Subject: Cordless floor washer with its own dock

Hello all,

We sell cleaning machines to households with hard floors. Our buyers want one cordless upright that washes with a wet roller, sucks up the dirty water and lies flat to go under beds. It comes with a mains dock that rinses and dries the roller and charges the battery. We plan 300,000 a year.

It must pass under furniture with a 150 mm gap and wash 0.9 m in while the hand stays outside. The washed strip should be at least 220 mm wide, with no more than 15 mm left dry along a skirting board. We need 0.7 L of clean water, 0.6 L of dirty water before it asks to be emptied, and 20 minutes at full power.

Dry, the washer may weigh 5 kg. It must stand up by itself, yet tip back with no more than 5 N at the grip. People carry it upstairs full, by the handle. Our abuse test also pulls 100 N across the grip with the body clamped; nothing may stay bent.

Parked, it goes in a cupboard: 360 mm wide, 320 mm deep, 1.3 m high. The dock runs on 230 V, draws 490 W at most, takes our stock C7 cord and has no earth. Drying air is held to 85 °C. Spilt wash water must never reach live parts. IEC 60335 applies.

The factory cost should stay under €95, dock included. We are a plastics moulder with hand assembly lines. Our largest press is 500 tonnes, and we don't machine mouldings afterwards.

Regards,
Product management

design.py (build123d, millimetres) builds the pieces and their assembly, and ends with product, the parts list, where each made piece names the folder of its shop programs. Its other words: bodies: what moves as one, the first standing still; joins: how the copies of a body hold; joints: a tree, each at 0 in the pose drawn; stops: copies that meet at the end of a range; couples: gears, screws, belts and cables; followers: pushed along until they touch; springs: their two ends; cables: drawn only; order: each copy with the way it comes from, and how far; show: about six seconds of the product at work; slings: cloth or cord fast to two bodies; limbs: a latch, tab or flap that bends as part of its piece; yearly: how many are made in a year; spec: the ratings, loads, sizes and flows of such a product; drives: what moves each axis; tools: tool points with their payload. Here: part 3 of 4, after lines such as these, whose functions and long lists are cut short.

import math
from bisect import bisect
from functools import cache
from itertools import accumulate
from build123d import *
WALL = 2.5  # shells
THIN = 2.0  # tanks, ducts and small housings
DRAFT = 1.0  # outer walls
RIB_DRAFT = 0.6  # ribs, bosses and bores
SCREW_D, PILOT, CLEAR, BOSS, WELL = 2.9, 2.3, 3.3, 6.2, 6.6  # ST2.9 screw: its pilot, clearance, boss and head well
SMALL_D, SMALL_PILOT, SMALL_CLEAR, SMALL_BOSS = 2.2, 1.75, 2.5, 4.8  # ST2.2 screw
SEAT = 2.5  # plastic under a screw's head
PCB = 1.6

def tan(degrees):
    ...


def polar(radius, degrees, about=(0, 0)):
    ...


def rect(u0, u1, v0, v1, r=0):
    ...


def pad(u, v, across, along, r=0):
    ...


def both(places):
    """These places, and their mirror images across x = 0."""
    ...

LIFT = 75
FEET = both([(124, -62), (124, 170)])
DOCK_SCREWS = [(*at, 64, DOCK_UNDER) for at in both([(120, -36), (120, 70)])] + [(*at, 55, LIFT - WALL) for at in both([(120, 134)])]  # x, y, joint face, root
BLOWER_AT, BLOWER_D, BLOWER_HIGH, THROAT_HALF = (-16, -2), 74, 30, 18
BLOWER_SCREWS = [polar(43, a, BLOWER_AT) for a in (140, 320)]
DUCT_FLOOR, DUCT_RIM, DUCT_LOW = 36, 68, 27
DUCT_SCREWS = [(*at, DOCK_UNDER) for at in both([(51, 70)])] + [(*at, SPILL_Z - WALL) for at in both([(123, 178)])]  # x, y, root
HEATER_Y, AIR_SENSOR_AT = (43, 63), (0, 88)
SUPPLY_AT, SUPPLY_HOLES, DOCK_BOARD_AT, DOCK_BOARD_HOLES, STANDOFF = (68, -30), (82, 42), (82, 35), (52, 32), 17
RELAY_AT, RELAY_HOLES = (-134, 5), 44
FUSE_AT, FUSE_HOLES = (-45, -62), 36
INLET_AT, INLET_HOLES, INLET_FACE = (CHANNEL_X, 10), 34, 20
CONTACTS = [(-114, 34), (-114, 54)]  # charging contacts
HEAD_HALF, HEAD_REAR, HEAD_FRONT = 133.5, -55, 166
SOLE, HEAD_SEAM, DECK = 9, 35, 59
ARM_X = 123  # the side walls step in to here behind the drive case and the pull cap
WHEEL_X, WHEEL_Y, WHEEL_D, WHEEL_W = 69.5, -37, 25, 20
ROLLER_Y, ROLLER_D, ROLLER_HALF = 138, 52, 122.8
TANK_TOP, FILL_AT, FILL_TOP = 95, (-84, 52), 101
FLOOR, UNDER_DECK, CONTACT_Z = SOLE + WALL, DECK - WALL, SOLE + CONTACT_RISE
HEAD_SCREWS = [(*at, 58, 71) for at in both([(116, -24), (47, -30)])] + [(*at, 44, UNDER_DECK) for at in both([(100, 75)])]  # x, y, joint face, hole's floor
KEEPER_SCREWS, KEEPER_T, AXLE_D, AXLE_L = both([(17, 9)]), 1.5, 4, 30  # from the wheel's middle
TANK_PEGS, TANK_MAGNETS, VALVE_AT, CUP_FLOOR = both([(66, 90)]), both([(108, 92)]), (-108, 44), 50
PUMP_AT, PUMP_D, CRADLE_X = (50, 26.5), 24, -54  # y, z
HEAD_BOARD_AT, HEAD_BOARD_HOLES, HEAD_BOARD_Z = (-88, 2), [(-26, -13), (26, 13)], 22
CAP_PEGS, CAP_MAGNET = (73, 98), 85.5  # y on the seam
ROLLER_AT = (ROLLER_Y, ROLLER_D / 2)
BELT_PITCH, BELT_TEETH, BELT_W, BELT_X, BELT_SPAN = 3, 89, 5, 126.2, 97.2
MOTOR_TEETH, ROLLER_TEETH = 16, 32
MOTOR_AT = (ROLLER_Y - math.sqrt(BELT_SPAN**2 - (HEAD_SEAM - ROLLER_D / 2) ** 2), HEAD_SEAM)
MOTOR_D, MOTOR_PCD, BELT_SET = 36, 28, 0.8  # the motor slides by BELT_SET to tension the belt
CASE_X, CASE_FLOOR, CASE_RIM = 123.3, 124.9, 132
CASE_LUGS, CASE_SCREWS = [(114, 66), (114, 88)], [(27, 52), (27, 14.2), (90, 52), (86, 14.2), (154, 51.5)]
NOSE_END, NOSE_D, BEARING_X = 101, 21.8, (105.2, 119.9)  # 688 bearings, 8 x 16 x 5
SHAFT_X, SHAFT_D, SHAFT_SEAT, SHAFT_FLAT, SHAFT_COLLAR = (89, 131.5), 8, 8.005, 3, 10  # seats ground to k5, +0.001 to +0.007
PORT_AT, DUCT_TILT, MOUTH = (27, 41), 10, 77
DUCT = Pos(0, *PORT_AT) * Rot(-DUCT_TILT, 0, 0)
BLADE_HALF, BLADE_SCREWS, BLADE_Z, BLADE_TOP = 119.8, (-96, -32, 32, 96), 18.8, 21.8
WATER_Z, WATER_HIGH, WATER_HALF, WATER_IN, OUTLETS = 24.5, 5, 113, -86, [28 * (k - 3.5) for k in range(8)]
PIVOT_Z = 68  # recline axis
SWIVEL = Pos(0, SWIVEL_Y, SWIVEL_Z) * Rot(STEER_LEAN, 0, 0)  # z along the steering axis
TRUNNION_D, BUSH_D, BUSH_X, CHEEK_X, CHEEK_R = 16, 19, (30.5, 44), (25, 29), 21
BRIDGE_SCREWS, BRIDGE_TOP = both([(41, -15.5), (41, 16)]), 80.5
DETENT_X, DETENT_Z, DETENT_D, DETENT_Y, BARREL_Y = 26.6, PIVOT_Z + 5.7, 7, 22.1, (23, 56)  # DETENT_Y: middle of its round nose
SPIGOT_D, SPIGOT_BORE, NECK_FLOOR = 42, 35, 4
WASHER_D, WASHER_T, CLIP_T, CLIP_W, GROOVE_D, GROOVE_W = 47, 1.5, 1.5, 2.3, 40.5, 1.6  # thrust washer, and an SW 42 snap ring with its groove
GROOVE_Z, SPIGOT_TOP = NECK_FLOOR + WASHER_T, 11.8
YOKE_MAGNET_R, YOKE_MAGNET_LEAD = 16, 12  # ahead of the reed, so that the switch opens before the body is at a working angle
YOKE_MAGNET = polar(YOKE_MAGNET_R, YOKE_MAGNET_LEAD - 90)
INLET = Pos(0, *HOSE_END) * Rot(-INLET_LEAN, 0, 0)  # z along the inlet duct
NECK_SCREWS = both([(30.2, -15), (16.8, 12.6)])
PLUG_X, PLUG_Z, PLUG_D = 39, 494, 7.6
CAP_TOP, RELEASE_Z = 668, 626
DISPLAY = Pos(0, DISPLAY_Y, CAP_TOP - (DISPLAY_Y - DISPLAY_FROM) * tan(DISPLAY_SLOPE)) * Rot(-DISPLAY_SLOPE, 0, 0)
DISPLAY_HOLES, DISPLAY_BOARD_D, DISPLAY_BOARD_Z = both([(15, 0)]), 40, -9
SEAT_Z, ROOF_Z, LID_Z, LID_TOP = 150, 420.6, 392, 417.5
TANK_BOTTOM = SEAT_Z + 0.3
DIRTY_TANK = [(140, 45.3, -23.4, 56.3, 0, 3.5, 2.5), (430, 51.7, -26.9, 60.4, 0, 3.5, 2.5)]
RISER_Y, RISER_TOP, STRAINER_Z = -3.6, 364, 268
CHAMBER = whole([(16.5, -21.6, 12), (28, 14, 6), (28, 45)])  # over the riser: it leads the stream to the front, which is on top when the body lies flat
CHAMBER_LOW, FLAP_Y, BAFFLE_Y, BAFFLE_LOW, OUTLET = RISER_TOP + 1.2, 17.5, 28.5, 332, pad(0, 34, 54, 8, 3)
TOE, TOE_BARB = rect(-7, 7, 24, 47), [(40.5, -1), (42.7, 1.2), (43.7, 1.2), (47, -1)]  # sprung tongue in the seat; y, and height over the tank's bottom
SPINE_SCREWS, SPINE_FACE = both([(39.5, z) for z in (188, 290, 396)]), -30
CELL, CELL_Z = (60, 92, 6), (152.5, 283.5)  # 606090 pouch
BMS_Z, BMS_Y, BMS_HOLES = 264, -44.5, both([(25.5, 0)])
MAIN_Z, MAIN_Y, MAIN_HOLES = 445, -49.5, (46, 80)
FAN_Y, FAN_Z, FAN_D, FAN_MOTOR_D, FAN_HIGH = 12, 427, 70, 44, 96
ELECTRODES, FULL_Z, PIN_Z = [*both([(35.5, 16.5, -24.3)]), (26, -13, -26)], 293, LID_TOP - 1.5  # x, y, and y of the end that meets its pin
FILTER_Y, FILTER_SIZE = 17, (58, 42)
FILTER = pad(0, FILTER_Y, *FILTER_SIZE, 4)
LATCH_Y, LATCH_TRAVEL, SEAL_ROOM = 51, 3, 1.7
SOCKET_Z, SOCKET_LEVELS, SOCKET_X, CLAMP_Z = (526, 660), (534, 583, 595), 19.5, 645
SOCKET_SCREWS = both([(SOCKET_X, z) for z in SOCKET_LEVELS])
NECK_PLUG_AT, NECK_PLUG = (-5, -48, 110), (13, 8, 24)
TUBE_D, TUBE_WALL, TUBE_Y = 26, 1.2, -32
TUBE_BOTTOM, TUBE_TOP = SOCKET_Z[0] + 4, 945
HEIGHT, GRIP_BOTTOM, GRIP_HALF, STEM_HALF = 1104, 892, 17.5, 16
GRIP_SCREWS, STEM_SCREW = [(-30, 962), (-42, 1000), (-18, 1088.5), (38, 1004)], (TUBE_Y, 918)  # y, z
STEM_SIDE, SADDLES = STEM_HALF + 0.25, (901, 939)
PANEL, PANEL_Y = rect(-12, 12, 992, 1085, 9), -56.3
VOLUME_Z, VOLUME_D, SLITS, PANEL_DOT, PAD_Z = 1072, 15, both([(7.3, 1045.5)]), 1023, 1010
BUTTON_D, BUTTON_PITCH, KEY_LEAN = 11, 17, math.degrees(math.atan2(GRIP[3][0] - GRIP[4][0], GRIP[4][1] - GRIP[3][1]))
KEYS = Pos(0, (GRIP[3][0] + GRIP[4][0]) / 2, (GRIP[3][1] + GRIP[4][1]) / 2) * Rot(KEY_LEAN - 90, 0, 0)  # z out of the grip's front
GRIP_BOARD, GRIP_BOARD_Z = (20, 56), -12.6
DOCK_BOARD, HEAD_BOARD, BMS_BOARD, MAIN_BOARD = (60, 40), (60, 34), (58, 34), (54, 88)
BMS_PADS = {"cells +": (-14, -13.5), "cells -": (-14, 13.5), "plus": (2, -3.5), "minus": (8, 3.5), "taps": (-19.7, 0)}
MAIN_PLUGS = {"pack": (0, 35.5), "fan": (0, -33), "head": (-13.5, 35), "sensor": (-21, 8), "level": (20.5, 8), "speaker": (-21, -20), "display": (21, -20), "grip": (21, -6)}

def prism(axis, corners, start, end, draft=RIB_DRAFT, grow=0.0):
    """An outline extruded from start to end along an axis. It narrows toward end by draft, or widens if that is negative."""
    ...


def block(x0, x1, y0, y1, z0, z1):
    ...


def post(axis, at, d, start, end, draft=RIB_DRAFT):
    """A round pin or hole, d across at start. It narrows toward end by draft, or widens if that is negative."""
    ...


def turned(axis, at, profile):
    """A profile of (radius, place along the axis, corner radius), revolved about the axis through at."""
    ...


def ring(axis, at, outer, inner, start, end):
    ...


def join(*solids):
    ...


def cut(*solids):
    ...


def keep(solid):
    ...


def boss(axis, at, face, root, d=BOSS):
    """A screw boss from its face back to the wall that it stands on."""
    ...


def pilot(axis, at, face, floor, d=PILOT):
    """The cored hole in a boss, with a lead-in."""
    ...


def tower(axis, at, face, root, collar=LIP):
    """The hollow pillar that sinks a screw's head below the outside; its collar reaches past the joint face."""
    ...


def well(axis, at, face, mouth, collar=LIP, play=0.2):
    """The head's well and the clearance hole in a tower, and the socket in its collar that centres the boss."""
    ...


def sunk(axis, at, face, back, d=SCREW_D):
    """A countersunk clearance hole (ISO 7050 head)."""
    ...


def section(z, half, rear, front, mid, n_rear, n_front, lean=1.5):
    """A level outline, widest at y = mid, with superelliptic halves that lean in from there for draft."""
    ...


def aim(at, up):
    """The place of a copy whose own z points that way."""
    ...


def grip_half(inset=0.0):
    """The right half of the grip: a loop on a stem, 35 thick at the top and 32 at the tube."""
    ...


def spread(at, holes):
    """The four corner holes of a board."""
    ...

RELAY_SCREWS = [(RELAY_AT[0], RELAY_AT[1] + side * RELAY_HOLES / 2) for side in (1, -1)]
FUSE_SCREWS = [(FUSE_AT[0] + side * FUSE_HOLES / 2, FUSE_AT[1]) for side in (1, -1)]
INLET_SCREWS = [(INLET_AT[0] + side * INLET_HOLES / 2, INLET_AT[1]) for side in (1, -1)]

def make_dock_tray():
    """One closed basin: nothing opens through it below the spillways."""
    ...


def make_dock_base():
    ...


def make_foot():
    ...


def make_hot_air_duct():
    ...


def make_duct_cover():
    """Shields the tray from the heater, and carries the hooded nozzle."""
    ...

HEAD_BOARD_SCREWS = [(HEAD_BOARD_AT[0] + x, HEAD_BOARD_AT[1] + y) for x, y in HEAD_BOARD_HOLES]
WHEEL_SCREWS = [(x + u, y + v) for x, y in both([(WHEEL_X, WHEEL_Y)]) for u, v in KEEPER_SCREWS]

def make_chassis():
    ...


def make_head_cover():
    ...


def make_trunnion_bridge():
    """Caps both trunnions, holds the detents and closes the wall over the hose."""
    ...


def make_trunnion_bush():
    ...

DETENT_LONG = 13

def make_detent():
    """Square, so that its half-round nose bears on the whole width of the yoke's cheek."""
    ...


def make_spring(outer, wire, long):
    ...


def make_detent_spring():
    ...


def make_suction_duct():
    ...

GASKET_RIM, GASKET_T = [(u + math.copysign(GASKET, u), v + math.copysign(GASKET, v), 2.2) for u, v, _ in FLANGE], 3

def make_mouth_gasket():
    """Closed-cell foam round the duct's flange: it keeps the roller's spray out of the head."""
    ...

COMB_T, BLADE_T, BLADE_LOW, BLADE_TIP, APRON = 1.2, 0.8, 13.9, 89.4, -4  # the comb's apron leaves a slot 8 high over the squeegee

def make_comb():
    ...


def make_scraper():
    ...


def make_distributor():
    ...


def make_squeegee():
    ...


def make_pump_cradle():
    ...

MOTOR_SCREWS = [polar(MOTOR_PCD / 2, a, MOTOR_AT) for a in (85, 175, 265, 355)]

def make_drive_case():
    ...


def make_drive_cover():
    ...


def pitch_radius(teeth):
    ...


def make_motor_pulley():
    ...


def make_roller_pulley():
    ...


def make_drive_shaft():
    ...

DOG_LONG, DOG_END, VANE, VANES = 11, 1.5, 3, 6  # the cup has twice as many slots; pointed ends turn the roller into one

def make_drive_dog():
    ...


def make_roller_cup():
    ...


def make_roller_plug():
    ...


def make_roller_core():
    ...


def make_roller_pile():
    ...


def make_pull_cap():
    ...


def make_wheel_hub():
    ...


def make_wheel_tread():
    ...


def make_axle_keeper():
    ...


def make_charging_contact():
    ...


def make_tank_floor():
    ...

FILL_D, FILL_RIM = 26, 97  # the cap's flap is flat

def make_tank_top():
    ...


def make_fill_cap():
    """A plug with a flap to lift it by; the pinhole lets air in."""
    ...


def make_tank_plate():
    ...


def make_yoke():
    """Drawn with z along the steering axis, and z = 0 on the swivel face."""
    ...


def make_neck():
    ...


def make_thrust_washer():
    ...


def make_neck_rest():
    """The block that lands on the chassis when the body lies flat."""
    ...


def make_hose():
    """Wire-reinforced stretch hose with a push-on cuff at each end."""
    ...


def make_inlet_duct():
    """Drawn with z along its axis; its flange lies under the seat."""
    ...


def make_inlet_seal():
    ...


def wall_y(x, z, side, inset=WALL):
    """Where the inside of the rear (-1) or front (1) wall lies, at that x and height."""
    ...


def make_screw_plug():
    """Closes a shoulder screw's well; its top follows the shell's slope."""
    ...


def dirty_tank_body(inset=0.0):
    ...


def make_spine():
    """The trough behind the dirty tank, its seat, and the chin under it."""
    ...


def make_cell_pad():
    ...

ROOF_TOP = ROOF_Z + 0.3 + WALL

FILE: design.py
def make_tube_socket():
    """One of two like halves, drawn on the +y side of the tube's axis; each takes one of the two screws that clamp their top."""
    (low, high), r = SOCKET_Z, TUBE_D / 2 + 0.1
    with BuildPart() as half:
        join(post("z", (0, 0), 2 * (r + WALL), low - 1, high + 1, 0), prism("y", rect(-24, 24, low, CLAMP_Z + 5, 3), 0, WALL, 0))
        keep(prism("y", rect(-30, 30, low, high), 0, 20))
        join(post("y", (0, RELEASE_Z), 10.4, r, r + 4.4), boss("y", (-SOCKET_X, CLAMP_Z), 9.5, 1))  # the snap button bears in the first
        cut(post("z", (0, 0), 16.1, low - 2, high, 0), (post("z", (0, 0), 2 * r, low, high + 2, 0) & prism("y", rect(-30, 30, TUBE_BOTTOM, high + 9), 20, -1, -RIB_DRAFT)).solid())
        cut(post("z", (0, 0), 20.3, TUBE_BOTTOM - 1.5, TUBE_BOTTOM + 1, 0), post("y", (0, RELEASE_Z), 6.3, 10, 20, 0), pilot("y", (-SOCKET_X, CLAMP_Z), 0, 8),
            *[post("y", at, CLEAR, -1, 4, 0) for at in (*SOCKET_SCREWS, (SOCKET_X, CLAMP_Z))])
    return half.part


# ---------------------------------------------------------------- dirty tank
def level(low, high):
    return block(-90, 90, -90, 90, low, high)

def make_dirty_tank():
    floor = TANK_BOTTOM + WALL
    with BuildPart() as tank:
        join(dirty_tank_body(), *[prism("z", rect(side * 46, side * 52.8, 12, 15, 0.6), LID_Z + 1, 330) for side in (1, -1)])  # with ribs to pull it by
        keep(level(TANK_BOTTOM, LID_Z))
        cut((dirty_tank_body(WALL) & level(floor, 500)).solid())
        join(post("z", (0, RISER_Y), 31.2, floor - 0.5, STRAINER_Z, 0.55), post("z", (0, RISER_Y), 28.6, STRAINER_Z, RISER_TOP, 0.55))  # riser
        join(post("z", (0, RISER_Y), 34.4, floor - 0.5, STRAINER_Z, 0.55) & prism("z", rect(-20, 20, RISER_Y - 4, 20), floor - 0.5, STRAINER_Z))  # the strainer rests on this shoulder
        join(prism("z", pad(0, TOE_BARB[2][0], 19, 9, 2), floor - 0.5, floor + 1.2, 20))
        cut(post("z", (0, RISER_Y), 26.8, TANK_BOTTOM - 1, RISER_TOP + 1, 0.55), tank_rings((WALL + 0.3, LID_Z - 1.5), (WALL - 0.75, LID_Z + 0.1)))  # with the seal's lead-in
        cut(prism("x", [(y + play, TANK_BOTTOM + z + 0.05) for (y, z), play in zip(TOE_BARB, (-0.1, -0.1, 0.6, 0.6))], TOE[0][0] - 0.8, TOE[1][0] + 0.8, 0))  # for the seat's tongue
    return tank.part


FLAP_T = 0.6  # opens at 0.4 kPa


def behind_y(y):
    return block(-90, 90, -90, y, 0, 500)


def make_riser_flap():
    """The chamber's floor, which comes off with the lid. It seals on the riser's top; its flap shuts the discharge when the fan stops."""
    low, top = CHAMBER_LOW - 1.5, CHAMBER_LOW + 6
    rim = (prism("z", CHAMBER, CHAMBER_LOW - 0.5, top, 2, -1.6) & behind_y(FLAP_Y - 1.3)).cut(prism("z", CHAMBER, CHAMBER_LOW - 1, top + 1, 0, -3.6) & behind_y(FLAP_Y - 3))
    with BuildPart() as valve:
        join((prism("z", CHAMBER, low, CHAMBER_LOW, 0, -0.3) & behind_y(BAFFLE_Y - 1.2)).solid(), rim.solid())
        cut(post("z", (0, RISER_Y), 22.8, low - 1, top, 0), block(-30, 30, FLAP_Y, 40, low - 1, CHAMBER_LOW - FLAP_T), block(-22, 22, FLAP_Y - 4, FLAP_Y, CHAMBER_LOW + 2, top + 1))
    return valve.part


def make_strainer():
    top = STRAINER_Z + THIN
    with BuildPart() as strainer:
        join((dirty_tank_body(WALL + 0.4) & level(STRAINER_Z, STRAINER_Z + 12)).solid())
        cut((dirty_tank_body(WALL + 2) & level(top, 500)).solid())
        join(prism("z", pad(0, 47.5, 20, 3.6), top - 0.5, LID_Z - 1.5, 0.55))  # to lift it by; the lid holds it down
        cut(post("z", (0, RISER_Y), 29.5, STRAINER_Z - 1, top + 1, 0))
        slots = [pad(6 * k, y, 2.6, 12, 1.2) for y, most in ((23, 5), (38, 3)) for k in range(-most, most + 1)]
        slots += [pad(x, y, 2.6, 11, 1.2) for x, y in both([(u, v) for u in (23, 29, 35) for v in (-7, 8)])]
        cut(*[prism("z", slot, STRAINER_Z - 1, top + 1, 0) for slot in slots])
    return strainer.part


LID_SCREWS = both([(37, 29)])
LID_FLOOR, LATCH_LOW = LID_Z + THIN, 403


def tank_rings(*levels):
    """A solid through the dirty tank's outline at the lid, moved in by each (inset, z)."""
    (z0, *a), (z1, *b) = DIRTY_TANK
    half, rear, front, *rest = [u + (v - u) * (LID_Z - z0) / (z1 - z0) for u, v in zip(a, b)]
    return Solid.make_loft([section(z, half - i, rear + i, front - i, *rest) for i, z in levels], ruled=True)


def tank_hoop(inset, low, high, draft):
    """That outline, moved in by inset, from low to high; it widens upward by draft."""
    return tank_rings((inset + (high - low) * tan(draft), low), (inset, high))


SKIRT, SEAL_GROOVE, SEAL_Z = WALL + 1.4, WALL + 2.4, (LID_Z - 8, LID_Z - 2)  # insets, and the groove's edges


def electrode_notches(more=0.0):
    return [prism("z", pad(x, end, 3.1 + more, 8), PIN_Z - 1.55 - more, LID_TOP + 1, -RIB_DRAFT) for x, _, end in ELECTRODES]


def make_separator():
    """The dirty tank's lid: a grooved skirt for the seal, a chamber over the riser, a wall before the air chamber, and wells for filter and latch."""
    root, under = LID_FLOOR - 0.5, LID_Z + 0.5
    chamber = prism("z", CHAMBER, under, CHAMBER_LOW).cut(prism("z", CHAMBER, under + 1, CHAMBER_LOW - 1, -RIB_DRAFT, -2.2)) & behind_y(BAFFLE_Y)
    with BuildPart() as lid:
        join((dirty_tank_body() & level(LID_Z, LID_TOP)).solid())
        cut((dirty_tank_body(THIN) & level(LID_FLOOR, 500)).solid())
        join(tank_hoop(SKIRT, LID_Z - 10, under, DRAFT).cut(tank_hoop(SKIRT + 2.6, LID_Z - 11, LID_Z + 1, -RIB_DRAFT)).solid())
        join(prism("z", pad(0, BAFFLE_Y, 83.4, 2.4), under, BAFFLE_LOW), chamber.solid())
        join(*[prism("z", pad(x, FLAP_Y - 0.6, 4, 1.9), under, CHAMBER_LOW) for x in (-24.5, 24.5)])  # hold the flap's rim
        cut(level(*SEAL_Z).cut(tank_hoop(SEAL_GROOVE, LID_Z - 9, LID_Z, 0)).solid())
        join(prism("z", FILTER, root, LID_TOP, RIB_DRAFT, 2.3).cut(prism("z", FILTER, root - 1, LID_TOP + 1, -RIB_DRAFT, 0.15)).solid())
        join(*[prism("z", pad(x, 10, 1.4, 24), LID_FLOOR + 5, root, -RIB_DRAFT) for x in (-18, 18)])  # the filter lies on these
        join(*[prism("z", rect(side * 8.3, side * 10.1, 44, 58.7), root, LID_TOP) for side in (1, -1)], prism("z", rect(-9.5, 9.5, 43.4, 45.2), root, LID_TOP),
             post("z", (0, LATCH_Y), 4, root, LID_FLOOR + 4))
        join(*[prism("z", pad(x, LATCH_Y, 2.4, 6), root, LATCH_LOW - LATCH_TRAVEL) for x in (-7.5, 7.5)])  # the latch stops on these
        join(*[boss("z", (x, y), PIN_Z - ELECTRODE_BEND - 1, root, 6) for x, y, _ in ELECTRODES], *[boss("z", at, LID_TOP, root, SMALL_BOSS) for at in LID_SCREWS])
        cut(prism("z", OUTLET, LID_Z - 0.01, LID_FLOOR + 1, 0), prism("z", rect(-7.4, 7.4, 55, 64), LATCH_LOW - LATCH_TRAVEL, LID_TOP + 1, -RIB_DRAFT), *electrode_notches())
        cut(*[post("z", (x, y), 2.9, LID_Z - 1, LID_TOP + 1, 0) for x, y, _ in ELECTRODES], *[pilot("z", at, LID_TOP, LID_TOP - 9, SMALL_PILOT) for at in LID_SCREWS])
    return lid.part


def seal_lip(inset=0.0):
    return tank_rings((SKIRT + 0.1 + inset, SEAL_Z[0] + 0.1), (WALL - 0.2 + inset, SEAL_Z[1] - 0.6))


def make_lid_seal():
    """A band in the skirt's groove, with a thin lip that trails as the lid goes in and that the suction presses on the wall."""
    low, high = SEAL_Z[0] + 0.1, SEAL_Z[1] - 0.1
    with BuildPart() as seal:
        join(seal_lip())
        cut(seal_lip(0.7))
        join(tank_hoop(SKIRT - 0.1, low, low + 3, 0), tank_hoop(SKIRT - 0.5, low + 2.3, low + 3.5, 0), tank_hoop(SKIRT + 0.35, low + 1, high, 0))
        cut(tank_hoop(SEAL_GROOVE + 0.15, low - 1, high + 1, 0))
    return seal.part


def make_lid_cover():
    top = LID_TOP + THIN
    with BuildPart() as cover:
        join(tank_hoop(-0.2, LID_TOP, top, 0))
        cut(prism("z", FILTER, LID_TOP - 1, top + 1, 0, 2.4), block(-6.3, 6.3, LATCH_Y + 2.6, 62, LID_TOP - 1, top + 1))
        cut(*[sunk("z", at, top, LID_TOP - 1, SMALL_D) for at in LID_SCREWS])
    return cover.part


OUTLET_SEAL, OUTLET_SEAL_T = [pad(0, FILTER_Y, FILTER_SIZE[0] + 2 * rim, FILTER_SIZE[1] + 2 * rim, 4 + rim) for rim in (2.2, -3)], 5  # foam, squeezed to 3.4


def make_outlet_seal():
    with BuildPart() as seal:
        join(prism("z", OUTLET_SEAL[0], LID_TOP, LID_TOP + OUTLET_SEAL_T, 0))
        cut(prism("z", OUTLET_SEAL[1], LID_TOP - 1, ROOF_TOP + 1, 0))
    return seal.part


LATCH_SPRING = 411 - LID_FLOOR


def make_tank_latch():
    """Drawn about its spring; the hook catches behind the front cover's edge."""
    top = ROOF_Z + SEAL_ROOM + 1.7
    hook = [(2.9, LID_TOP - 1), (6.4, LID_TOP - 1), (6.4, top), (5.5, top), (2.9, top - 3)]
    with BuildPart() as latch:
        join(prism("z", rect(-8, 8, -5.5, 6.4, 1.2), LATCH_LOW, LID_TOP), prism("z", rect(-7, 7, 5, 10.4, 1), LATCH_LOW, LATCH_LOW + 2.8, 0))
        join(prism("x", hook, -7, 7, 0) & prism("z", rect(-6, 6, 2.9, 6.2), LID_TOP - 1, 430))
        cut(post("z", (0, 0), 6.8, LATCH_LOW - 1, LID_FLOOR + LATCH_SPRING), prism("z", rect(-5.8, 5.8, -3.5, 1.2), LID_TOP + 1, LID_FLOOR + LATCH_SPRING + 2))
        cut(*[prism("z", pad(x, 0, 1.8, 7.6), LATCH_LOW - 1, LID_FLOOR + LATCH_SPRING) for x in (-5.5, 5.5)])
    return latch.part


def make_latch_spring():
    return make_spring(6, 0.6, LATCH_SPRING)


ELECTRODE_D, ELECTRODE_BEND = 3, 4.5


def electrode(reach):
    """A wire that hangs from the lid, and runs under its cover to the rear, where the tank presses it on a sprung pin."""
    with BuildPart() as wire:
        with BuildLine() as way:
            FilletPolyline((0, 0, FULL_Z), (0, 0, PIN_Z), (0, -reach, PIN_Z), radius=ELECTRODE_BEND)
        with BuildSketch(Plane.XY.offset(FULL_Z)):
            Circle(ELECTRODE_D / 2)
        sweep(path=way.line)
    return wire.part


SIDE_REACH, COMMON_REACH = [y - end for _, y, end in ELECTRODES[1:]]


def make_electrode():
    return electrode(SIDE_REACH)


def make_common_electrode():
    return electrode(COMMON_REACH)


# ================================================================ handle
def make_tube():
    with BuildPart() as tube:
        join(ring("z", (0, 0), TUBE_D, TUBE_D - 2 * TUBE_WALL, TUBE_BOTTOM, TUBE_TOP))
        cut(post("y", (0, RELEASE_Z), 6.2, 0, -20, 0), post("x", (0, STEM_SCREW[1]), 6.6, -20, 20, 0))
    return tube.part


def under_grip():
    """All under the grip's lower edge, which rises to the rear and has draft across."""
    slant = Pos(0, TUBE_Y, GRIP_BOTTOM) * Rot(-9, -RIB_DRAFT, 0)
    return block(-40, 40, -60, 60, -60, 0).moved(slant)


def panel_recess(inset=0.0):
    return prism("x", rect(-80, PANEL_Y + inset, PANEL[0][1] - 0.3 - inset, PANEL[2][1] + 0.3 + inset), -1, 20, -RIB_DRAFT)


BUTTONS = [KEYS * Pos(0, k * BUTTON_PITCH, 0) for k in (-1, 0, 1)]


def grip_shell(fastening):
    """The right half, with the bosses or towers given."""
    inside, long = grip_half(WALL / 2), GRIP_BOARD[1] / 2
    slots = [prism("x", pad(y, z, 8, 1.4), 8.8, 18, -RIB_DRAFT).moved(KEYS) for y in (8 - long, long - 8) for z in (GRIP_BOARD_Z - 0.85, GRIP_BOARD_Z + PCB + 0.85)]
    slots += [prism("x", pad(y, GRIP_BOARD_Z + 0.8, 1.4, 5), 7, 18, -RIB_DRAFT).moved(KEYS) for y in (-long - 0.9, long + 0.9)]
    slots += [prism("x", pad(PANEL_Y + 9, VOLUME_Z, 1.4, 10), 2, 18, -RIB_DRAFT),
              *[prism("x", pad(PANEL_Y + 7.5, VOLUME_Z + v, 3.6, 1.4), 2, 18, -RIB_DRAFT) for v in (-6.9, 6.9)]]
    saddles = [prism("x", pad(TUBE_Y, z, 32, 1.5), 0, 18, -RIB_DRAFT).cut(post("z", (0, TUBE_Y), TUBE_D + 0.02, 880, 950, 0)).solid() for z in SADDLES]
    with BuildPart() as shell:
        join(grip_half())
        cut(grip_half(WALL).cut(panel_recess(THIN)).solid())
        join(*(Compound([*slots, *saddles, boss("x", STEM_SCREW, 0, 20), *fastening]) & inside).solids())
        cut(under_grip(), panel_recess(), block(-5, 0, -99, 99, 850, 1200))
        cut(post("y", (0, VOLUME_Z), VOLUME_D + 0.4, PANEL_Y - 1, PANEL_Y + 3, 0), *[post("z", (0, 0), BUTTON_D + 0.4, 2, -4.2, 0).moved(at) for at in BUTTONS])
    return shell.part


def make_right_grip():
    with BuildPart() as grip:
        add(grip_shell([boss("x", at, 0, 20) for at in GRIP_SCREWS]))
        cut(*[pilot("x", at, 0, 13.5) for at in (*GRIP_SCREWS, STEM_SCREW)])
    return grip.part


def make_left_grip():
    with BuildPart() as grip:
        add(grip_shell([tower("x", at, 0, 20) for at in GRIP_SCREWS]))
        join(*[tower("x", at, 0, 1) for at in GRIP_SCREWS])  # their collars
        cut(*[well("x", at, 0, 20) for at in GRIP_SCREWS], sunk("x", STEM_SCREW, STEM_SIDE, -1))
        mirror(about=Plane.YZ, mode=Mode.REPLACE)
    return grip.part


def make_grip_panel():
    crown = PANEL_Y - 3.8
    with BuildPart() as panel:
        join(prism("y", PANEL, PANEL_Y, crown - 1, 3))
        keep(post("z", (0, crown + 38), 76, 980, 1100, 0))
        cut(post("y", (0, VOLUME_Z), VOLUME_D + 0.4, PANEL_Y + 0.5, crown - 1, -RIB_DRAFT),
            *[prism("y", pad(x, z, 1.3, 23, 0.6), crown + 2.2, crown - 1, 0) for x, z in SLITS])
        cut(ring("y", (0, PANEL_DOT), 9.6, 8, crown + 0.7, crown - 1), prism("y", pad(0, PAD_Z, 18.6, 8, 3.5), crown + 2, crown - 1, 0, 0.05))
    return panel.part


def make_grip_pad():
    """The handle rests on this when the machine lies flat."""
    with BuildPart() as rest:
        join(prism("z", pad(0, 0, 18.6, 8, 3.5), 0, 4, 0))
        fillet(rest.edges().group_by(Axis.Z)[-1], 1.2)
    return rest.part


def button(d, flange, reach):
    """A silicone key: its top stands 0.6 proud of z = 0, its flange lies behind the wall, and its pip on the switch."""
    r = d / 2
    with BuildPart() as key:
        join(turned("z", (0, 0), [(0, 0.6), (r, 0.6, 0.8), (r, -flange), (r + 1.5, -flange), (r + 1.5, -flange - 1), (2, -flange - 1), (2, -reach), (0, -reach)]))
    return key.part


def make_button():
    return button(BUTTON_D, 4.3, 6)


def make_volume_button():
    return button(VOLUME_D, 6, 7.4)


# ================================================================ circuit boards
def bare_board(size, holes, d, corner=2):
    with BuildPart() as board:
        with BuildSketch():
            RectangleRounded(*size, corner) if isinstance(size, tuple) else Circle(size / 2)
            if holes:
                with Locations(*holes):
                    Circle(d / 2, mode=Mode.SUBTRACT)
        extrude(amount=PCB)
    return board.part


def make_dock_board():
    return bare_board(DOCK_BOARD, spread((0, 0), DOCK_BOARD_HOLES), 3.2)


def make_head_board():
    return bare_board(HEAD_BOARD, HEAD_BOARD_HOLES, 2.4)


def make_battery_board():
    with BuildPart() as board:
        add(bare_board(BMS_BOARD, BMS_HOLES, 2.4))
        cut(*[post("z", at, 2.15, -1, 3, 0) for name, at in BMS_PADS.items() if name != "taps"])  # the heavy leads
    return board.part


def make_main_board():
    with BuildPart() as board:
        add(bare_board(MAIN_BOARD, spread((0, 0), MAIN_HOLES), 2.4))
        cut(post("z", (MAIN_PLUGS["head"][0], MAIN_PLUGS["head"][1] + 3.66), 3, -1, 3, 0))  # the peg of the head's Micro-Fit plug
    return board.part


def make_display_board():
    return bare_board(DISPLAY_BOARD_D, DISPLAY_HOLES, 2.4)


def make_grip_board():
    return bare_board(GRIP_BOARD, [], 0, 1)


# ================================================================ bought parts
def recess(d, top):
    return [block(-d * 0.5, d * 0.5, -0.3, 0.3, top - d * 0.4, top + 1), block(-0.3, 0.3, -d * 0.5, d * 0.5, top - d * 0.4, top + 1)]


def pan_screw(d, long, head, high):
    with BuildPart() as screw:
        join(turned("z", (0, 0), [(0, -long), (d * 0.1, -long), (d / 2, d * 0.8 - long), (d / 2, 0), (head / 2, 0), (head / 2, high * 0.58), (head * 0.33, high),
                                  (0, high)]))
        cut(*recess(d, high))
    return screw.part


def flat_screw(d, long):
    head = d * 0.95 - 0.03
    with BuildPart() as screw:
        join(turned("z", (0, 0), [(0, -long), (d * 0.1, -long), (d / 2, d * 0.8 - long), (d / 2, d / 2 - head - 0.23), (head, -0.23), (head, 0), (0, 0)]))
        cut(*recess(d, 0))
    return screw.part


def make_screw():
    return pan_screw(SCREW_D, 9.5, 5.5, 2.4)


def make_long_screw():
    return pan_screw(SCREW_D, 13, 5.5, 2.4)


def make_small_screw():
    return pan_screw(SMALL_D, 6.5, 4.2, 1.83)


def make_flat_screw():
    return flat_screw(SCREW_D, 9.5)


def make_stem_screw():
    return flat_screw(SCREW_D, 25)


def make_small_flat_screw():
    return flat_screw(SMALL_D, 6.5)


def make_motor_screw():
    with BuildPart() as screw:
        join(turned("z", (0, 0), [(0, -6), (1.5, -6), (1.5, 0), (2.85, 0), (2.85, 0.4), (1.5, 1.65), (0, 1.65)]))
        cut(prism("z", [polar(1.15, a) for a in range(0, 360, 60)], 0.6, 2, 0))
    return screw.part


def plain(outer, inner, long):
    with BuildPart() as part:
        join(ring("z", (0, 0), outer, inner, 0, long) if inner else post("z", (0, 0), outer, 0, long, 0))
    return part.part


def make_bearing_inner():
    return plain(10.6, 8, 5)


def make_bearing_outer():
    return plain(16, 11, 5)


def make_shaft_seal():
    with BuildPart() as seal:
        join(turned("z", (0, 0), [(4.6, 4), (9.11, 4), (9.11, 0), (7.8, 0), (7.8, 3), (5.2, 3), (4.8, 0.6), (3.95, 0.8)]))
    return seal.part


def make_axle():
    return plain(AXLE_D, 0, AXLE_L)


def make_magnet():
    return plain(10, 0, 3)


def make_small_magnet():
    return plain(4, 0, 2)


def make_circlip():
    with BuildPart() as clip:
        join(ring("z", (0, 0), GROOVE_D + 2 * CLIP_W, GROOVE_D, 0, CLIP_T))
        cut(block(-1.2, 1.2, 10, 30, -1, 3))
    return clip.part


def make_roller_motor():
    with BuildPart() as motor:
        join(turned("z", (0, 0), [(0, -76), (5, -76), (5, -74), (17.9, -74, 1), (17.9, -24), (MOTOR_D / 2, -24), (MOTOR_D / 2, 0), (9, 0), (9, 1.5), (3.05, 1.5),
                                  (3.05, -7), (0, -7)]))
        join(*[block(x - 0.25, x + 0.25, -1.6, 1.6, -79, -73) for x in (-12, 12)])  # terminals
        cut(*[post("z", polar(MOTOR_PCD / 2, a), 3, 1, -7, 0) for a in range(0, 360, 90)])
    return motor.part


def make_roller_motor_shaft():
    with BuildPart() as shaft:
        join(post("z", (0, 0), 6, -6.9, 8.4, 0))
        cut(block(2.5, 4, -4, 4, 2, 9))
    return shaft.part


BELT_LEAN = math.asin((pitch_radius(MOTOR_TEETH) - pitch_radius(ROLLER_TEETH)) / BELT_SPAN)
BELT_RUN = BELT_SPAN * math.cos(BELT_LEAN)


def on_belt(s, out):
    """The point s along the belt, clockwise from the top of the motor's pulley, and out beyond the pitch line."""
    r1, r2, a = pitch_radius(MOTOR_TEETH), pitch_radius(ROLLER_TEETH), BELT_LEAN
    wrap = r2 * (math.pi - 2 * a)
    if s < BELT_RUN:
        return (r1 + out) * math.sin(a) + s * math.cos(a), (r1 + out) * math.cos(a) - s * math.sin(a)
    if s < BELT_RUN + wrap:
        return polar(r2 + out, math.degrees(math.pi / 2 - a - (s - BELT_RUN) / r2), (BELT_SPAN, 0))
    s -= BELT_RUN + wrap
    if s < BELT_RUN:
        return BELT_SPAN + (r2 + out) * math.sin(a) - s * math.cos(a), -(r2 + out) * math.cos(a) - s * math.sin(a)
    return polar(r1 + out, math.degrees(a - math.pi / 2 - (s - BELT_RUN) / r1))


def make_belt():
    tooth = [(-0.95, -0.38), (-0.75, -1.1), (-0.3, -1.5), (0.3, -1.5), (0.75, -1.1), (0.95, -0.38)]
    r1, r2 = pitch_radius(MOTOR_TEETH) + 0.8, pitch_radius(ROLLER_TEETH) + 0.8
    top1, top2 = on_belt(0, 0.8), on_belt(BELT_RUN, 0.8)
    with BuildPart() as belt:
        with BuildSketch():
            with BuildLine():
                Line(top1, top2)
                ThreePointArc(top2, (BELT_SPAN + r2, 0), (top2[0], -top2[1]))
                Line((top2[0], -top2[1]), (top1[0], -top1[1]))
                ThreePointArc((top1[0], -top1[1]), (-r1, 0), top1)
            make_face()
            Polygon(*[on_belt((k + 0.5) * BELT_PITCH + u, out) for k in range(BELT_TEETH) for u, out in tooth][::-1], align=None, mode=Mode.SUBTRACT)
        extrude(amount=BELT_W, dir=(0, 0, 1))
    return belt.part


def make_pump():
    with BuildPart() as pump:
        join(post("z", (0, 0), PUMP_D, 0, 27, 0), prism("z", pad(0, 0, 25, 25, 7), 27, 44, 0), *[post("z", (x, 0), 3.6, 44, 51, 0) for x in (-7, 7)],
             *[block(x - 0.2, x + 0.2, -1, 1, -2.5, 1) for x in (-8, 8)])
        cut(*[post("z", (x, 0), 2, 36, 52, 0) for x in (-7, 7)], block(-8, 8, -4, 4, 34, 38))
    return pump.part


def water_tube(*corners):
    """Silicone tube 5 x 3, laid in bends of 8."""
    with BuildPart() as tube:
        with BuildLine() as way:
            FilletPolyline(*corners, radius=8)
        with BuildSketch(Plane(corners[0], z_dir=Vector(corners[1]) - Vector(corners[0]))):
            Circle(2.5)
            Circle(1.5, mode=Mode.SUBTRACT)
        sweep(path=way.line)
    return tube.part


PUMP_PORT = CRADLE_X - 32


def make_suction_tube():
    """Its loop lets it be pushed on the nipple while the cover stands 40 open."""
    x, y, z = VALVE_AT[0], VALVE_AT[1] - 1, PUMP_AT[1]
    return water_tube((x, y, CUP_FLOOR - 4), (x, y, 32), (-125, y, 32), (-125, 25, 30), (-102, 25, z), (-102, y, z), (PUMP_PORT, y, z))


def make_feed_tube():
    y, z = PUMP_AT[0] + 7, PUMP_AT[1]
    nipple = [(DUCT * Pos(WATER_IN, MOUTH - back, WATER_Z)).position for back in (12, 4)]
    return water_tube((PUMP_PORT, y, z), (-104, y, z), (-104, y, 49), (WATER_IN, 78, 48), *nipple)


def make_valve_body():
    """Its seat is level with the tank's floor."""
    with BuildPart() as valve:
        join(turned("z", (0, 0), [(3, THIN), (6, THIN), (6, 0), (6.7, 0), (6.7, -2.4), (5.7, -2.4), (5.7, -4.6), (6.7, -4.6), (6.7, -6), (4.8, -6), (4.8, 0), (3, 0)]))
    return valve.part


def make_valve_poppet():
    """Drawn as the pin in the deck holds it open; its spring shuts it when the tank is lifted."""
    with BuildPart() as poppet:
        join(turned("z", (0, 0), [(0, -5.5), (3.8, -5.5), (3.8, -4.5), (1.2, -4.5), (1.2, 4), (4.5, 4), (4.5, 5.5), (0, 5.5)]), block(-2.95, 2.95, -0.4, 0.4, -1, 4),
             block(-0.4, 0.4, -2.95, 2.95, -1, 4))
    return poppet.part


def make_o_ring():
    with BuildPart() as seal:
        Torus(6.5, 0.8)
    return seal.part


def make_reed_switch():
    with BuildPart() as reed:
        join(prism("z", pad(0, 0, 6, 16, 0.8), 0, 3.4, 0))
    return reed.part


def make_water_sensor():
    """An infrared fork that clips on the tube and sees air in it."""
    with BuildPart() as sensor:
        join(block(-5, 5, -4, 4, -3, 8))
        cut(post("y", (0, 0), 4.7, -5, 5, 0), block(-1.8, 1.8, -5, 5, -4, 0))
    return sensor.part


def make_dirt_sensor():
    """An infrared emitter and a receiver on a clip round the clear duct."""
    with BuildPart() as sensor:
        join(post("z", (0, 0), 30, 0, 6, 0), block(-19.5, 19.5, -3.5, 3.5, 0, 6))
        cut(post("z", (0, 0), 26.6, -1, 7, 0), block(-10, 10, 0, 20, -1, 7))
    return sensor.part


def make_fan_housing():
    r, m = FAN_D / 2, FAN_MOTOR_D / 2
    with BuildPart() as housing:
        join(turned("z", (0, 0), [(15, 0), (r, 0), (r, 28), (r - 1, 28), (r - 1, 1), (15, 1)]))  # shroud
        join(turned("z", (0, 0), [(2.55, 16), (29, 16), (29, 19), (m, 28), (m, FAN_HIGH), (2.55, FAN_HIGH), (2.55, FAN_HIGH - 6), (13, FAN_HIGH - 6), (13, 74),
                                  (15.6, 72), (15.6, 26), (2.55, 24)]))  # diffuser and can
        join(*[prism("z", [(21.5, 0), (r - 0.6, 9), (r - 0.9, 10), (21.5, 1.4)], 17, 27.5, 0).rotate(Axis.Z, a) for a in range(0, 360, 30)])
        join(*[block(x - 0.4, x + 0.4, -2.4, 2.4, FAN_HIGH - 1, FAN_HIGH + 8) for x in (-10, 10)])  # terminals
    return housing.part


def make_fan_rotor():
    with BuildPart() as rotor:
        join(turned("z", (0, 0), [(0, 4), (4, 4), (4, 12.5), (32, 13), (32, 14), (2.5, 14), (2.5, 30), (15, 30), (15, 68), (2.5, 68), (2.5, 74), (7, 74), (7, 87),
                                  (2.5, 87), (2.5, FAN_HIGH), (0, FAN_HIGH)]))
        join(turned("z", (0, 0), [(14.6, 1.5), (15.6, 1.5), (18, 5), (32, 7), (32, 7.8), (17.4, 5.8)]))
        join(*[prism("z", [polar(18, 0), polar(25, 26), polar(31.5, 44), polar(31.7, 42.4), polar(25.4, 24), polar(18.4, -2.4)], 5.4, 13.5,
                     0).rotate(Axis.Z, a) for a in range(0, 360, 40)])
    return rotor.part


def make_filter():
    low = LID_FLOOR + 5
    with BuildPart() as pleats:
        join(prism("z", FILTER, low, LID_TOP, 0))
        cut(*[prism("y", [(4 * k - 1.3, LID_TOP + 1), (4 * k, low + 2), (4 * k + 1.3, LID_TOP + 1)], FILTER[0][1] + 2.5, FILTER[2][1] - 2.5, 0) for k in range(-6, 7)])
        cut(*[prism("y", [(4 * k + 0.7, low - 1), (4 * k + 2, LID_TOP - 2), (4 * k + 3.3, low - 1)], FILTER[0][1] + 2.5, FILTER[2][1] - 2.5, 0) for k in range(-6, 6)])
    return pleats.part


def make_cell():
    wide, long, thick = CELL
    with BuildPart() as cell:
        join(prism("y", rect(-wide / 2, wide / 2, 0, thick, 2.4), 0, long - 4, 0), block(-wide / 2 + 1, wide / 2 - 1, long - 4, long, 2.5, 3.5))
        join(*[block(x - 5, x + 5, long, long + 2.4, 2.9, 3.1) for x in (-14, 14)])  # tabs
    return cell.part


def make_speaker():
    with BuildPart() as speaker:
        join(turned("z", (0, 0), [(0, -5), (7.5, -5), (7.5, -3), (14, -1.6), (14, 0), (12.5, 0), (4, -1.6), (0, -1)]),
             *[block(x - 1, x + 1, -1, 1, -4.5, -2) for x in (-10, 10)])  # with its solder tags
    return speaker.part


def make_sprung_pin():
    """Its tip is at z = 0, as pressed."""
    with BuildPart() as pin:
        join(turned("z", (0, 0), [(0, 0), (1.2, 0, 0.8), (1.2, -1.4), (2.48, -1.4), (2.48, -10), (0.8, -10), (0.8, -14), (0, -14)]))
    return pin.part


def make_tact_switch():
    with BuildPart() as switch:
        join(block(-3, 3, -3, 3, 0, 3.5), post("z", (0, 0), 3.5, 3.5, 5, 0))
    return switch.part


def make_volume_switch():
    with BuildPart() as switch:
        join(block(-6, 6, -6, 6, 0, 3.5), post("z", (0, 0), 6.8, 3.5, 4.3, 0))
    return switch.part


def make_snap_button():
    r = TUBE_D / 2 - TUBE_WALL
    with BuildPart() as clip:
        join(prism("x", [(-r + 0.75, 5), (-r + 0.75, -4), (0, -38, 2), (r - 0.75, 0), (r - 1.3, 0), (0, -35.5, 1.5), (-r + 1.3, -4), (-r + 1.3, 5)], -4, 4, 0))
        join(turned("y", (0, 0), [(0, -r + 1), (3, -r + 1), (3, -TUBE_D / 2 - 5, 1.2), (0, -TUBE_D / 2 - 5)]))
    return clip.part


def make_handle_plug():
    with BuildPart() as plug:
        join(post("z", (0, 0), TUBE_D - 2 * TUBE_WALL - 0.1, 0, 14, 0))
        cut(post("z", (0, 0), 12.1, -1, 7, 0))
    return plug.part


def make_handle_socket():
    with BuildPart() as socket:
        join(turned("z", (0, 0), [(0, 6.9), (5.5, 6.9), (6, 6.2), (6, 0), (10, 0), (10, -1.5), (8, -1.5), (8, -4.2), (10, -4.2), (10, -9), (0, -9)]))
    return socket.part


def make_neck_plug():
    """Plug and socket, mated."""
    wide, deep, long = NECK_PLUG
    with BuildPart() as plug:
        join(prism("z", pad(0, 0, wide, deep, 0.6), 0, long, 0), block(-2, 2, 0, deep / 2 + 2.6, long / 2 - 4, long / 2 + 7))  # with its latch
    return plug.part


def make_blower_housing():
    top, out = BLOWER_HIGH, 41 - BLOWER_AT[1]
    x = -BLOWER_AT[0]
    ears = [(u - BLOWER_AT[0], v - BLOWER_AT[1]) for u, v in BLOWER_SCREWS]
    with BuildPart() as housing:
        join(post("z", (0, 0), BLOWER_D, 0, top, 0), block(x - THROAT_HALF, x + THROAT_HALF, 0, out, 0, top), *[post("z", at, 14, top - WALL, top, 0) for at in ears])
        cut(post("z", (0, 0), BLOWER_D - 3, 1.5, top - 1.5, 0), block(x - THROAT_HALF + 1.5, x + THROAT_HALF - 1.5, 0, out + 1, 1.5, top - 1.5),
            post("z", (0, 0), 46, -1, 2, 0), *[post("z", at, CLEAR, 0, top, 0) for at in ears])
        join(ring("z", (0, 0), 22, 3.1, 10, top - 1))  # stator and bearing tube
    return housing.part


def make_blower_wheel():
    back = BLOWER_HIGH - 3.5
    with BuildPart() as wheel:
        join(turned("z", (0, 0), [(0, 7), (13, 7), (13, back), (29, back), (29, back + 1.2), (11.6, back + 1.2), (11.6, 9), (1.5, 9), (1.5, back), (0, back)]))
        join(*[prism("z", [(23, 0), (28.6, -2.4), (28.8, -1.6), (23.2, 0.8)], 3, back + 0.5, 0).rotate(Axis.Z, a) for a in range(0, 360, 15)])
    return wheel.part


def make_heater():
    low = DUCT_FLOOR + THIN
    with BuildPart() as heater:
        join(block(-34, 34, *HEATER_Y, low, DUCT_RIM), *[block(-41, -33, y - 1.4, y + 1.4, DUCT_RIM - 3.4, DUCT_RIM - 2.6) for y in (50.5, 55.5)])
        cut(*[block(4 * k - 1.5, 4 * k + 1.5, 40, 66, z, z + 12) for k in range(-7, 8) for z in (low + 2, low + 16)])
    return heater.part


def make_air_sensor():
    """A thermistor probe in its grommet; z = 0 is the face that it sits on."""
    with BuildPart() as sensor:
        join(turned("z", (0, 0), [(0, 3), (4.5, 3), (4.5, 0), (3.2, 0), (3.2, -3), (1.5, -4.5), (1.5, -15), (0, -15)]))
    return sensor.part


def make_power_supply():
    with BuildPart() as supply:
        join(block(-45, 45, -25, 25, 0, PCB), block(-10, 14, -12, 12, PCB, 24), post("z", (-22, 8), 16, PCB, 26, 0), post("z", (24, 6), 10, PCB, 18, 0),
             block(-30, -14, -18, -8, PCB, 16), block(18, 20, -16, -2, PCB, 22))
        join(block(-43, -36, -8, 8, PCB, 11), block(36, 43, -8, 8, PCB, 11))  # mains and output plugs
        cut(*[post("z", at, CLEAR, -1, 3, 0) for at in spread((0, 0), SUPPLY_HOLES)])
    return supply.part


def make_relay():
    with BuildPart() as relay:
        join(block(-16, 16, -14, 14, 0, 24), prism("z", pad(0, 0, RELAY_HOLES + 9, 10, 4), 0, THIN, 0),
             *[block(x - 0.4, x + 0.4, y - 3.15, y + 3.15, 24, 32) for x in (-9, 9) for y in (-7, 7)])
        cut(*[post("z", (x, 0), CLEAR, -1, 3, 0) for x in (-RELAY_HOLES / 2, RELAY_HOLES / 2)])
    return relay.part


def make_mains_fuse():
    """A covered holder for a 5 x 20 fuse link."""
    with BuildPart() as holder:
        join(block(-13, 13, -5, 5, 0, 14), prism("z", pad(0, 0, FUSE_HOLES + 8, 9, 4), 0, THIN, 0), *[block(x - 0.4, x + 0.4, -2.4, 2.4, 14, 21) for x in (-10, 10)])
        cut(*[post("z", (x, 0), CLEAR, -1, 3, 0) for x in (-FUSE_HOLES / 2, FUSE_HOLES / 2)])
    return holder.part


def make_mains_inlet():
    """IEC 60320 C8, right-angle, with its mouth to the rear."""
    mouth = -INLET_AT[1] - 0.5
    with BuildPart() as inlet:
        join(prism("y", pad(0, 6, 24, 12, 2), mouth, 8, 0), prism("z", pad(0, 0, INLET_HOLES + 8, 9, 4), 0, THIN, 0), block(-14, 14, mouth + 3.2, mouth + 4.7, 0, 17),
             block(-14, 14, mouth - 2, mouth + 4.7, 16.6, 18), *[block(x - 0.4, x + 0.4, 8, 14, 4.6, 7.4) for x in (-4.3, 4.3)])
        cut(*[ring("y", (x, 6), 8.8, 2.4, mouth - 1, 5) for x in (-4.3, 4.3)], *[post("z", (x, 0), CLEAR, -1, 3, 0) for x in (-INLET_HOLES / 2, INLET_HOLES / 2)])
    return inlet.part


# ================================================================ assembly
UP = Pos(0, 0, LIFT)  # the washer on its dock
X, Y, Z = Vector(1, 0, 0), Vector(0, 1, 0), Vector(0, 0, 1)

BELT_TURN = math.degrees(math.atan2(ROLLER_AT[1] - MOTOR_AT[1], ROLLER_AT[0] - MOTOR_AT[0]))


def across(at, x=0.0, turn=0.0):
    """The place of a copy whose own z runs along x, through (y, z)."""
    return UP * Plane((x, *at), x_dir=Y, z_dir=X).location * Rot(0, 0, turn)


def facing(x, y, z):
    """The place of a flat copy that stands upright in the body and faces forward; its own y points down."""
    return UP * Pos(x, y, z) * Rot(-90, 0, 0)


def tooth_angle(k, centre):
    x, y = on_belt((k + 0.5) * BELT_PITCH, 0)
    return BELT_TURN + math.degrees(math.atan2(y, x - centre))


MOTOR_TURN, ROLLER_TURN = tooth_angle(BELT_TEETH - 3, 0), tooth_angle(40, BELT_SPAN)  # a groove of each pulley meets a tooth
ON_DOCK_BOARD, ON_HEAD_BOARD = Pos(*DOCK_BOARD_AT, STANDOFF), UP * Pos(*HEAD_BOARD_AT, HEAD_BOARD_Z)
ON_BMS, ON_MAIN = facing(0, BMS_Y, BMS_Z), facing(0, MAIN_Y, MAIN_Z)
ON_DISPLAY, ON_GRIP_BOARD = UP * DISPLAY * Pos(0, 0, DISPLAY_BOARD_Z), UP * KEYS * Pos(0, 0, GRIP_BOARD_Z)
ON_PUMP = UP * Plane((CRADLE_X + 14, *PUMP_AT), x_dir=Y, z_dir=-X).location
ON_REED = UP * Plane((-32.67, -5, PIVOT_Z - YOKE_MAGNET_R), x_dir=Z, z_dir=-X).location  # the magnet faces one end of the reed
ON_WATER_SENSOR = UP * Pos(-104, PUMP_AT[0] + 7, 37) * Rot(90, 0, 0)  # on the feed tube's riser
ON_SENSOR = UP * INLET * Pos(0, 0, 15)
FAN_AT, BLOWER_Z = (0, FAN_Y, FAN_Z), DUCT_RIM - BLOWER_HIGH

if __name__ == "__main__":
    screw, long_screw, small_screw, flat, small_flat, motor_screw = make_screw(), make_long_screw(), make_small_screw(), make_flat_screw(), make_small_flat_screw(), make_motor_screw()
    foot, pin, contact, magnet, plate = make_foot(), make_sprung_pin(), make_charging_contact(), make_magnet(), make_tank_plate()
    hub, tread, axle, keeper = make_wheel_hub(), make_wheel_tread(), make_axle(), make_axle_keeper()
    bush, detent, detent_spring, inner, outer = make_trunnion_bush(), make_detent(), make_detent_spring(), make_bearing_inner(), make_bearing_outer()
    cell, cell_pad, plug, socket, wire, key, switch = make_cell(), make_cell_pad(), make_screw_plug(), make_tube_socket(), make_electrode(), make_button(), make_tact_switch()
    wheel_x, bearing_x = (WHEEL_X, -WHEEL_X), (*BEARING_X, 1 - ROLLER_HALF)
    plug_y = wall_y(PLUG_X, PLUG_Z, -1, 0) + 0.3
    assembly = Compound(children=[
        make_dock_base(),  # Dock base-1
        make_dock_tray(),  # Dock tray-1
        *[Pos(*at) * foot for at in FEET],  # Foot
        make_hot_air_duct(),  # Hot air duct-1
        make_duct_cover(),  # Duct cover-1
        make_heater(),  # Heater-1
        Pos(*AIR_SENSOR_AT, DUCT_RIM + THIN) * make_air_sensor(),  # Air sensor-1
        Pos(*BLOWER_AT, BLOWER_Z) * make_blower_housing(),  # Blower housing-1
        Pos(*BLOWER_AT, BLOWER_Z) * make_blower_wheel(),  # Blower wheel-1
        Pos(*SUPPLY_AT, STANDOFF) * make_power_supply(),  # Power supply-1
        ON_DOCK_BOARD * make_dock_board(),  # Dock board-1
        Pos(*RELAY_AT, STANDOFF) * Rot(0, 0, 90) * make_relay(),  # Heater relay-1
        Pos(*FUSE_AT, STANDOFF) * make_mains_fuse(),  # Mains fuse-1
        Pos(*INLET_AT, INLET_FACE) * make_mains_inlet(),  # Mains inlet-1
        *[Pos(*at, LIFT + CONTACT_Z - 1) * pin for at in CONTACTS],  # Charging pin
        *[Pos(*at, STANDOFF + PCB) * screw for at in (*spread(SUPPLY_AT, SUPPLY_HOLES), *spread(DOCK_BOARD_AT, DOCK_BOARD_HOLES))],  # Dock fitting screw
        *[Pos(*at, STANDOFF + THIN) * screw for at in (*RELAY_SCREWS, *FUSE_SCREWS)],  # Dock fitting screw
        *[Pos(*at, INLET_FACE + THIN) * screw for at in INLET_SCREWS],  # Dock fitting screw
        *[aim((*at, DUCT_RIM - WALL), -Z) * screw for at in BLOWER_SCREWS],  # Blower screw
        *[aim((x, y, DUCT_RIM - THIN), -Z) * screw for x, y, _ in DUCT_SCREWS],  # Duct screw
        *[aim((x, y, face - SEAT), -Z) * long_screw for x, y, face, _ in DOCK_SCREWS],  # Dock screw
        UP * make_chassis(),  # Chassis-1
        UP * make_head_cover(),  # Head cover-1
        *[UP * aim((x, y, face - SEAT), -Z) * long_screw for x, y, face, _ in HEAD_SCREWS],  # Head screw
        *[UP * Pos(*at, CONTACT_Z) * contact for at in CONTACTS],  # Charging contact
        *[across((WHEEL_Y, WHEEL_D / 2), x) * hub for x in wheel_x],  # Wheel hub
        *[across((WHEEL_Y, WHEEL_D / 2), x) * tread for x in wheel_x],  # Wheel tread
        *[across((WHEEL_Y, WHEEL_D / 2), x - AXLE_L / 2) * axle for x in wheel_x],  # Axle
        *[UP * Pos(x, WHEEL_Y, SOLE) * keeper for x in wheel_x],  # Axle keeper
        *[UP * aim((*at, SOLE), -Z) * small_flat for at in WHEEL_SCREWS],  # Keeper screw
        UP * make_squeegee(),  # Squeegee-1
        ON_HEAD_BOARD * make_head_board(),  # Head board-1
        *[UP * Pos(*at, HEAD_BOARD_Z + PCB) * small_screw for at in HEAD_BOARD_SCREWS],  # Head board screw
        ON_PUMP * make_pump(),  # Pump-1
        across(PUMP_AT, CRADLE_X) * make_pump_cradle(),  # Pump cradle-1
        UP * make_suction_tube(),  # Suction tube-1
        UP * make_feed_tube(),  # Feed tube-1
        ON_WATER_SENSOR * make_water_sensor(),  # Water sensor-1
        ON_REED * make_reed_switch(),  # Upright switch-1
        UP * DUCT * make_suction_duct(),  # Suction duct-1
        UP * DUCT * Pos(0, MOUTH + (GASKET_T - THIN) / 2, 0) * Rot(90, 0, 0) * make_mouth_gasket(),  # Mouth gasket-1
        UP * DUCT * make_comb(),  # Comb-1
        UP * DUCT * make_scraper(),  # Scraper-1
        UP * DUCT * make_distributor(),  # Distributor-1
        *[UP * DUCT * aim((x, MOUTH + COMB_T + BLADE_T, BLADE_Z), Y) * small_screw for x in BLADE_SCREWS],  # Scraper screw
        UP * make_drive_case(),  # Drive case-1
        UP * make_drive_cover(),  # Drive cover-1
        *[UP * aim((HEAD_HALF, *at), X) * small_flat for at in CASE_SCREWS],  # Drive cover screw
        *[UP * Pos(*at, HEAD_SEAM + 2.8) * screw for at in CASE_LUGS],  # Drive screw
        across(MOTOR_AT, CASE_X, -5) * make_roller_motor(),  # Roller motor-1
        across(MOTOR_AT, CASE_X, MOTOR_TURN) * make_roller_motor_shaft(),  # Roller motor shaft-1
        *[across(at, CASE_FLOOR) * motor_screw for at in MOTOR_SCREWS],  # Motor screw
        across(MOTOR_AT, BELT_X, MOTOR_TURN) * make_motor_pulley(),  # Motor pulley-1
        across(ROLLER_AT, BELT_X, ROLLER_TURN) * make_roller_pulley(),  # Roller pulley-1
        across(MOTOR_AT, BELT_X, BELT_TURN) * make_belt(),  # Belt-1
        across(ROLLER_AT, 0, ROLLER_TURN) * make_drive_shaft(),  # Drive shaft-1
        *[across(ROLLER_AT, x) * inner for x in bearing_x],  # Bearing inner ring
        *[across(ROLLER_AT, x) * outer for x in bearing_x],  # Bearing outer ring
        across(ROLLER_AT, NOSE_END + 0.1) * make_shaft_seal(),  # Shaft seal-1
        across(ROLLER_AT, SHAFT_X[0], ROLLER_TURN) * make_drive_dog(),  # Drive dog-1
        UP * aim((SHAFT_X[0] - DOG_END, *ROLLER_AT), -X) * motor_screw,  # Dog screw-1
        across(ROLLER_AT, ROLLER_HALF, ROLLER_TURN) * make_roller_cup(),  # Roller cup-1
        across(ROLLER_AT, -ROLLER_HALF) * Rot(180, 0, 0) * make_roller_plug(),  # Roller plug-1
        UP * Pos(0, *ROLLER_AT) * make_roller_core(),  # Roller core-1
        UP * Pos(0, *ROLLER_AT) * make_roller_pile(),  # Roller pile-1
        UP * make_pull_cap(),  # Pull cap-1
        *[across((CAP_MAGNET, HEAD_SEAM), x) * magnet for x in (-ARM_X, -ARM_X - 3)],  # Cap magnet
        *[UP * Pos(*at, DECK - 3) * magnet for at in TANK_MAGNETS],  # Tank magnet
        UP * make_trunnion_bridge(),  # Trunnion bridge-1
        *[UP * aim((*at, PIVOT_Z - SEAT), -Z) * screw for at in BRIDGE_SCREWS],  # Bridge screw
        *[UP * aim((side * BUSH_X[0], 0, PIVOT_Z), X * side) * bush for side in (1, -1)],  # Trunnion bush
        *[facing(x, DETENT_Y, DETENT_Z) * detent for x in (DETENT_X, -DETENT_X)],  # Detent
        *[UP * aim((x, DETENT_Y + DETENT_LONG, DETENT_Z), Y) * detent_spring for x in (DETENT_X, -DETENT_X)],  # Detent spring
        UP * make_tank_floor(),  # Clean tank floor-1
        UP * make_tank_top(),  # Clean tank top-1
        UP * Pos(*FILL_AT, FILL_RIM) * make_fill_cap(),  # Fill cap-1
        *[UP * Pos(*at, DECK) * plate for at in TANK_MAGNETS],  # Tank plate
        UP * Pos(*VALVE_AT, DECK) * make_valve_body(),  # Valve body-1
        UP * Pos(*VALVE_AT, DECK) * make_valve_poppet(),  # Valve poppet-1
        UP * Pos(*VALVE_AT, DECK - 3.5) * make_o_ring(),  # Valve O-ring-1
        UP * SWIVEL * make_yoke(),  # Yoke-1
        across((YOKE_MAGNET[0], PIVOT_Z + YOKE_MAGNET[1]), -CHEEK_X[1]) * make_small_magnet(),  # Yoke magnet-1
        UP * SWIVEL * Pos(0, 0, GROOVE_Z + 0.05) * make_circlip(),  # Swivel circlip-1
        UP * SWIVEL * Pos(0, 0, NECK_FLOOR) * make_thrust_washer(),  # Thrust washer-1
        UP * make_neck(),  # Neck-1
        UP * make_neck_rest(),  # Neck rest-1
        UP * Pos(*NECK_PLUG_AT) * make_neck_plug(),  # Neck plug-1
        UP * make_hose(),  # Hose-1
        UP * INLET * make_inlet_duct(),  # Inlet duct-1
        ON_SENSOR * make_dirt_sensor(),  # Dirt sensor-1
        UP * Pos(0, RISER_Y, SEAT_Z - WALL) * make_inlet_seal(),  # Inlet seal-1
        UP * make_spine(),  # Spine-1
        *[UP * Pos(x, y, SEAT_Z - y * tan(RIB_DRAFT) - 0.05) * flat for x, y in NECK_SCREWS],  # Neck screw
        *[UP * aim((x, SPINE_FACE + SEAT, z), Y) * long_screw for x, z in SPINE_SCREWS],  # Spine screw
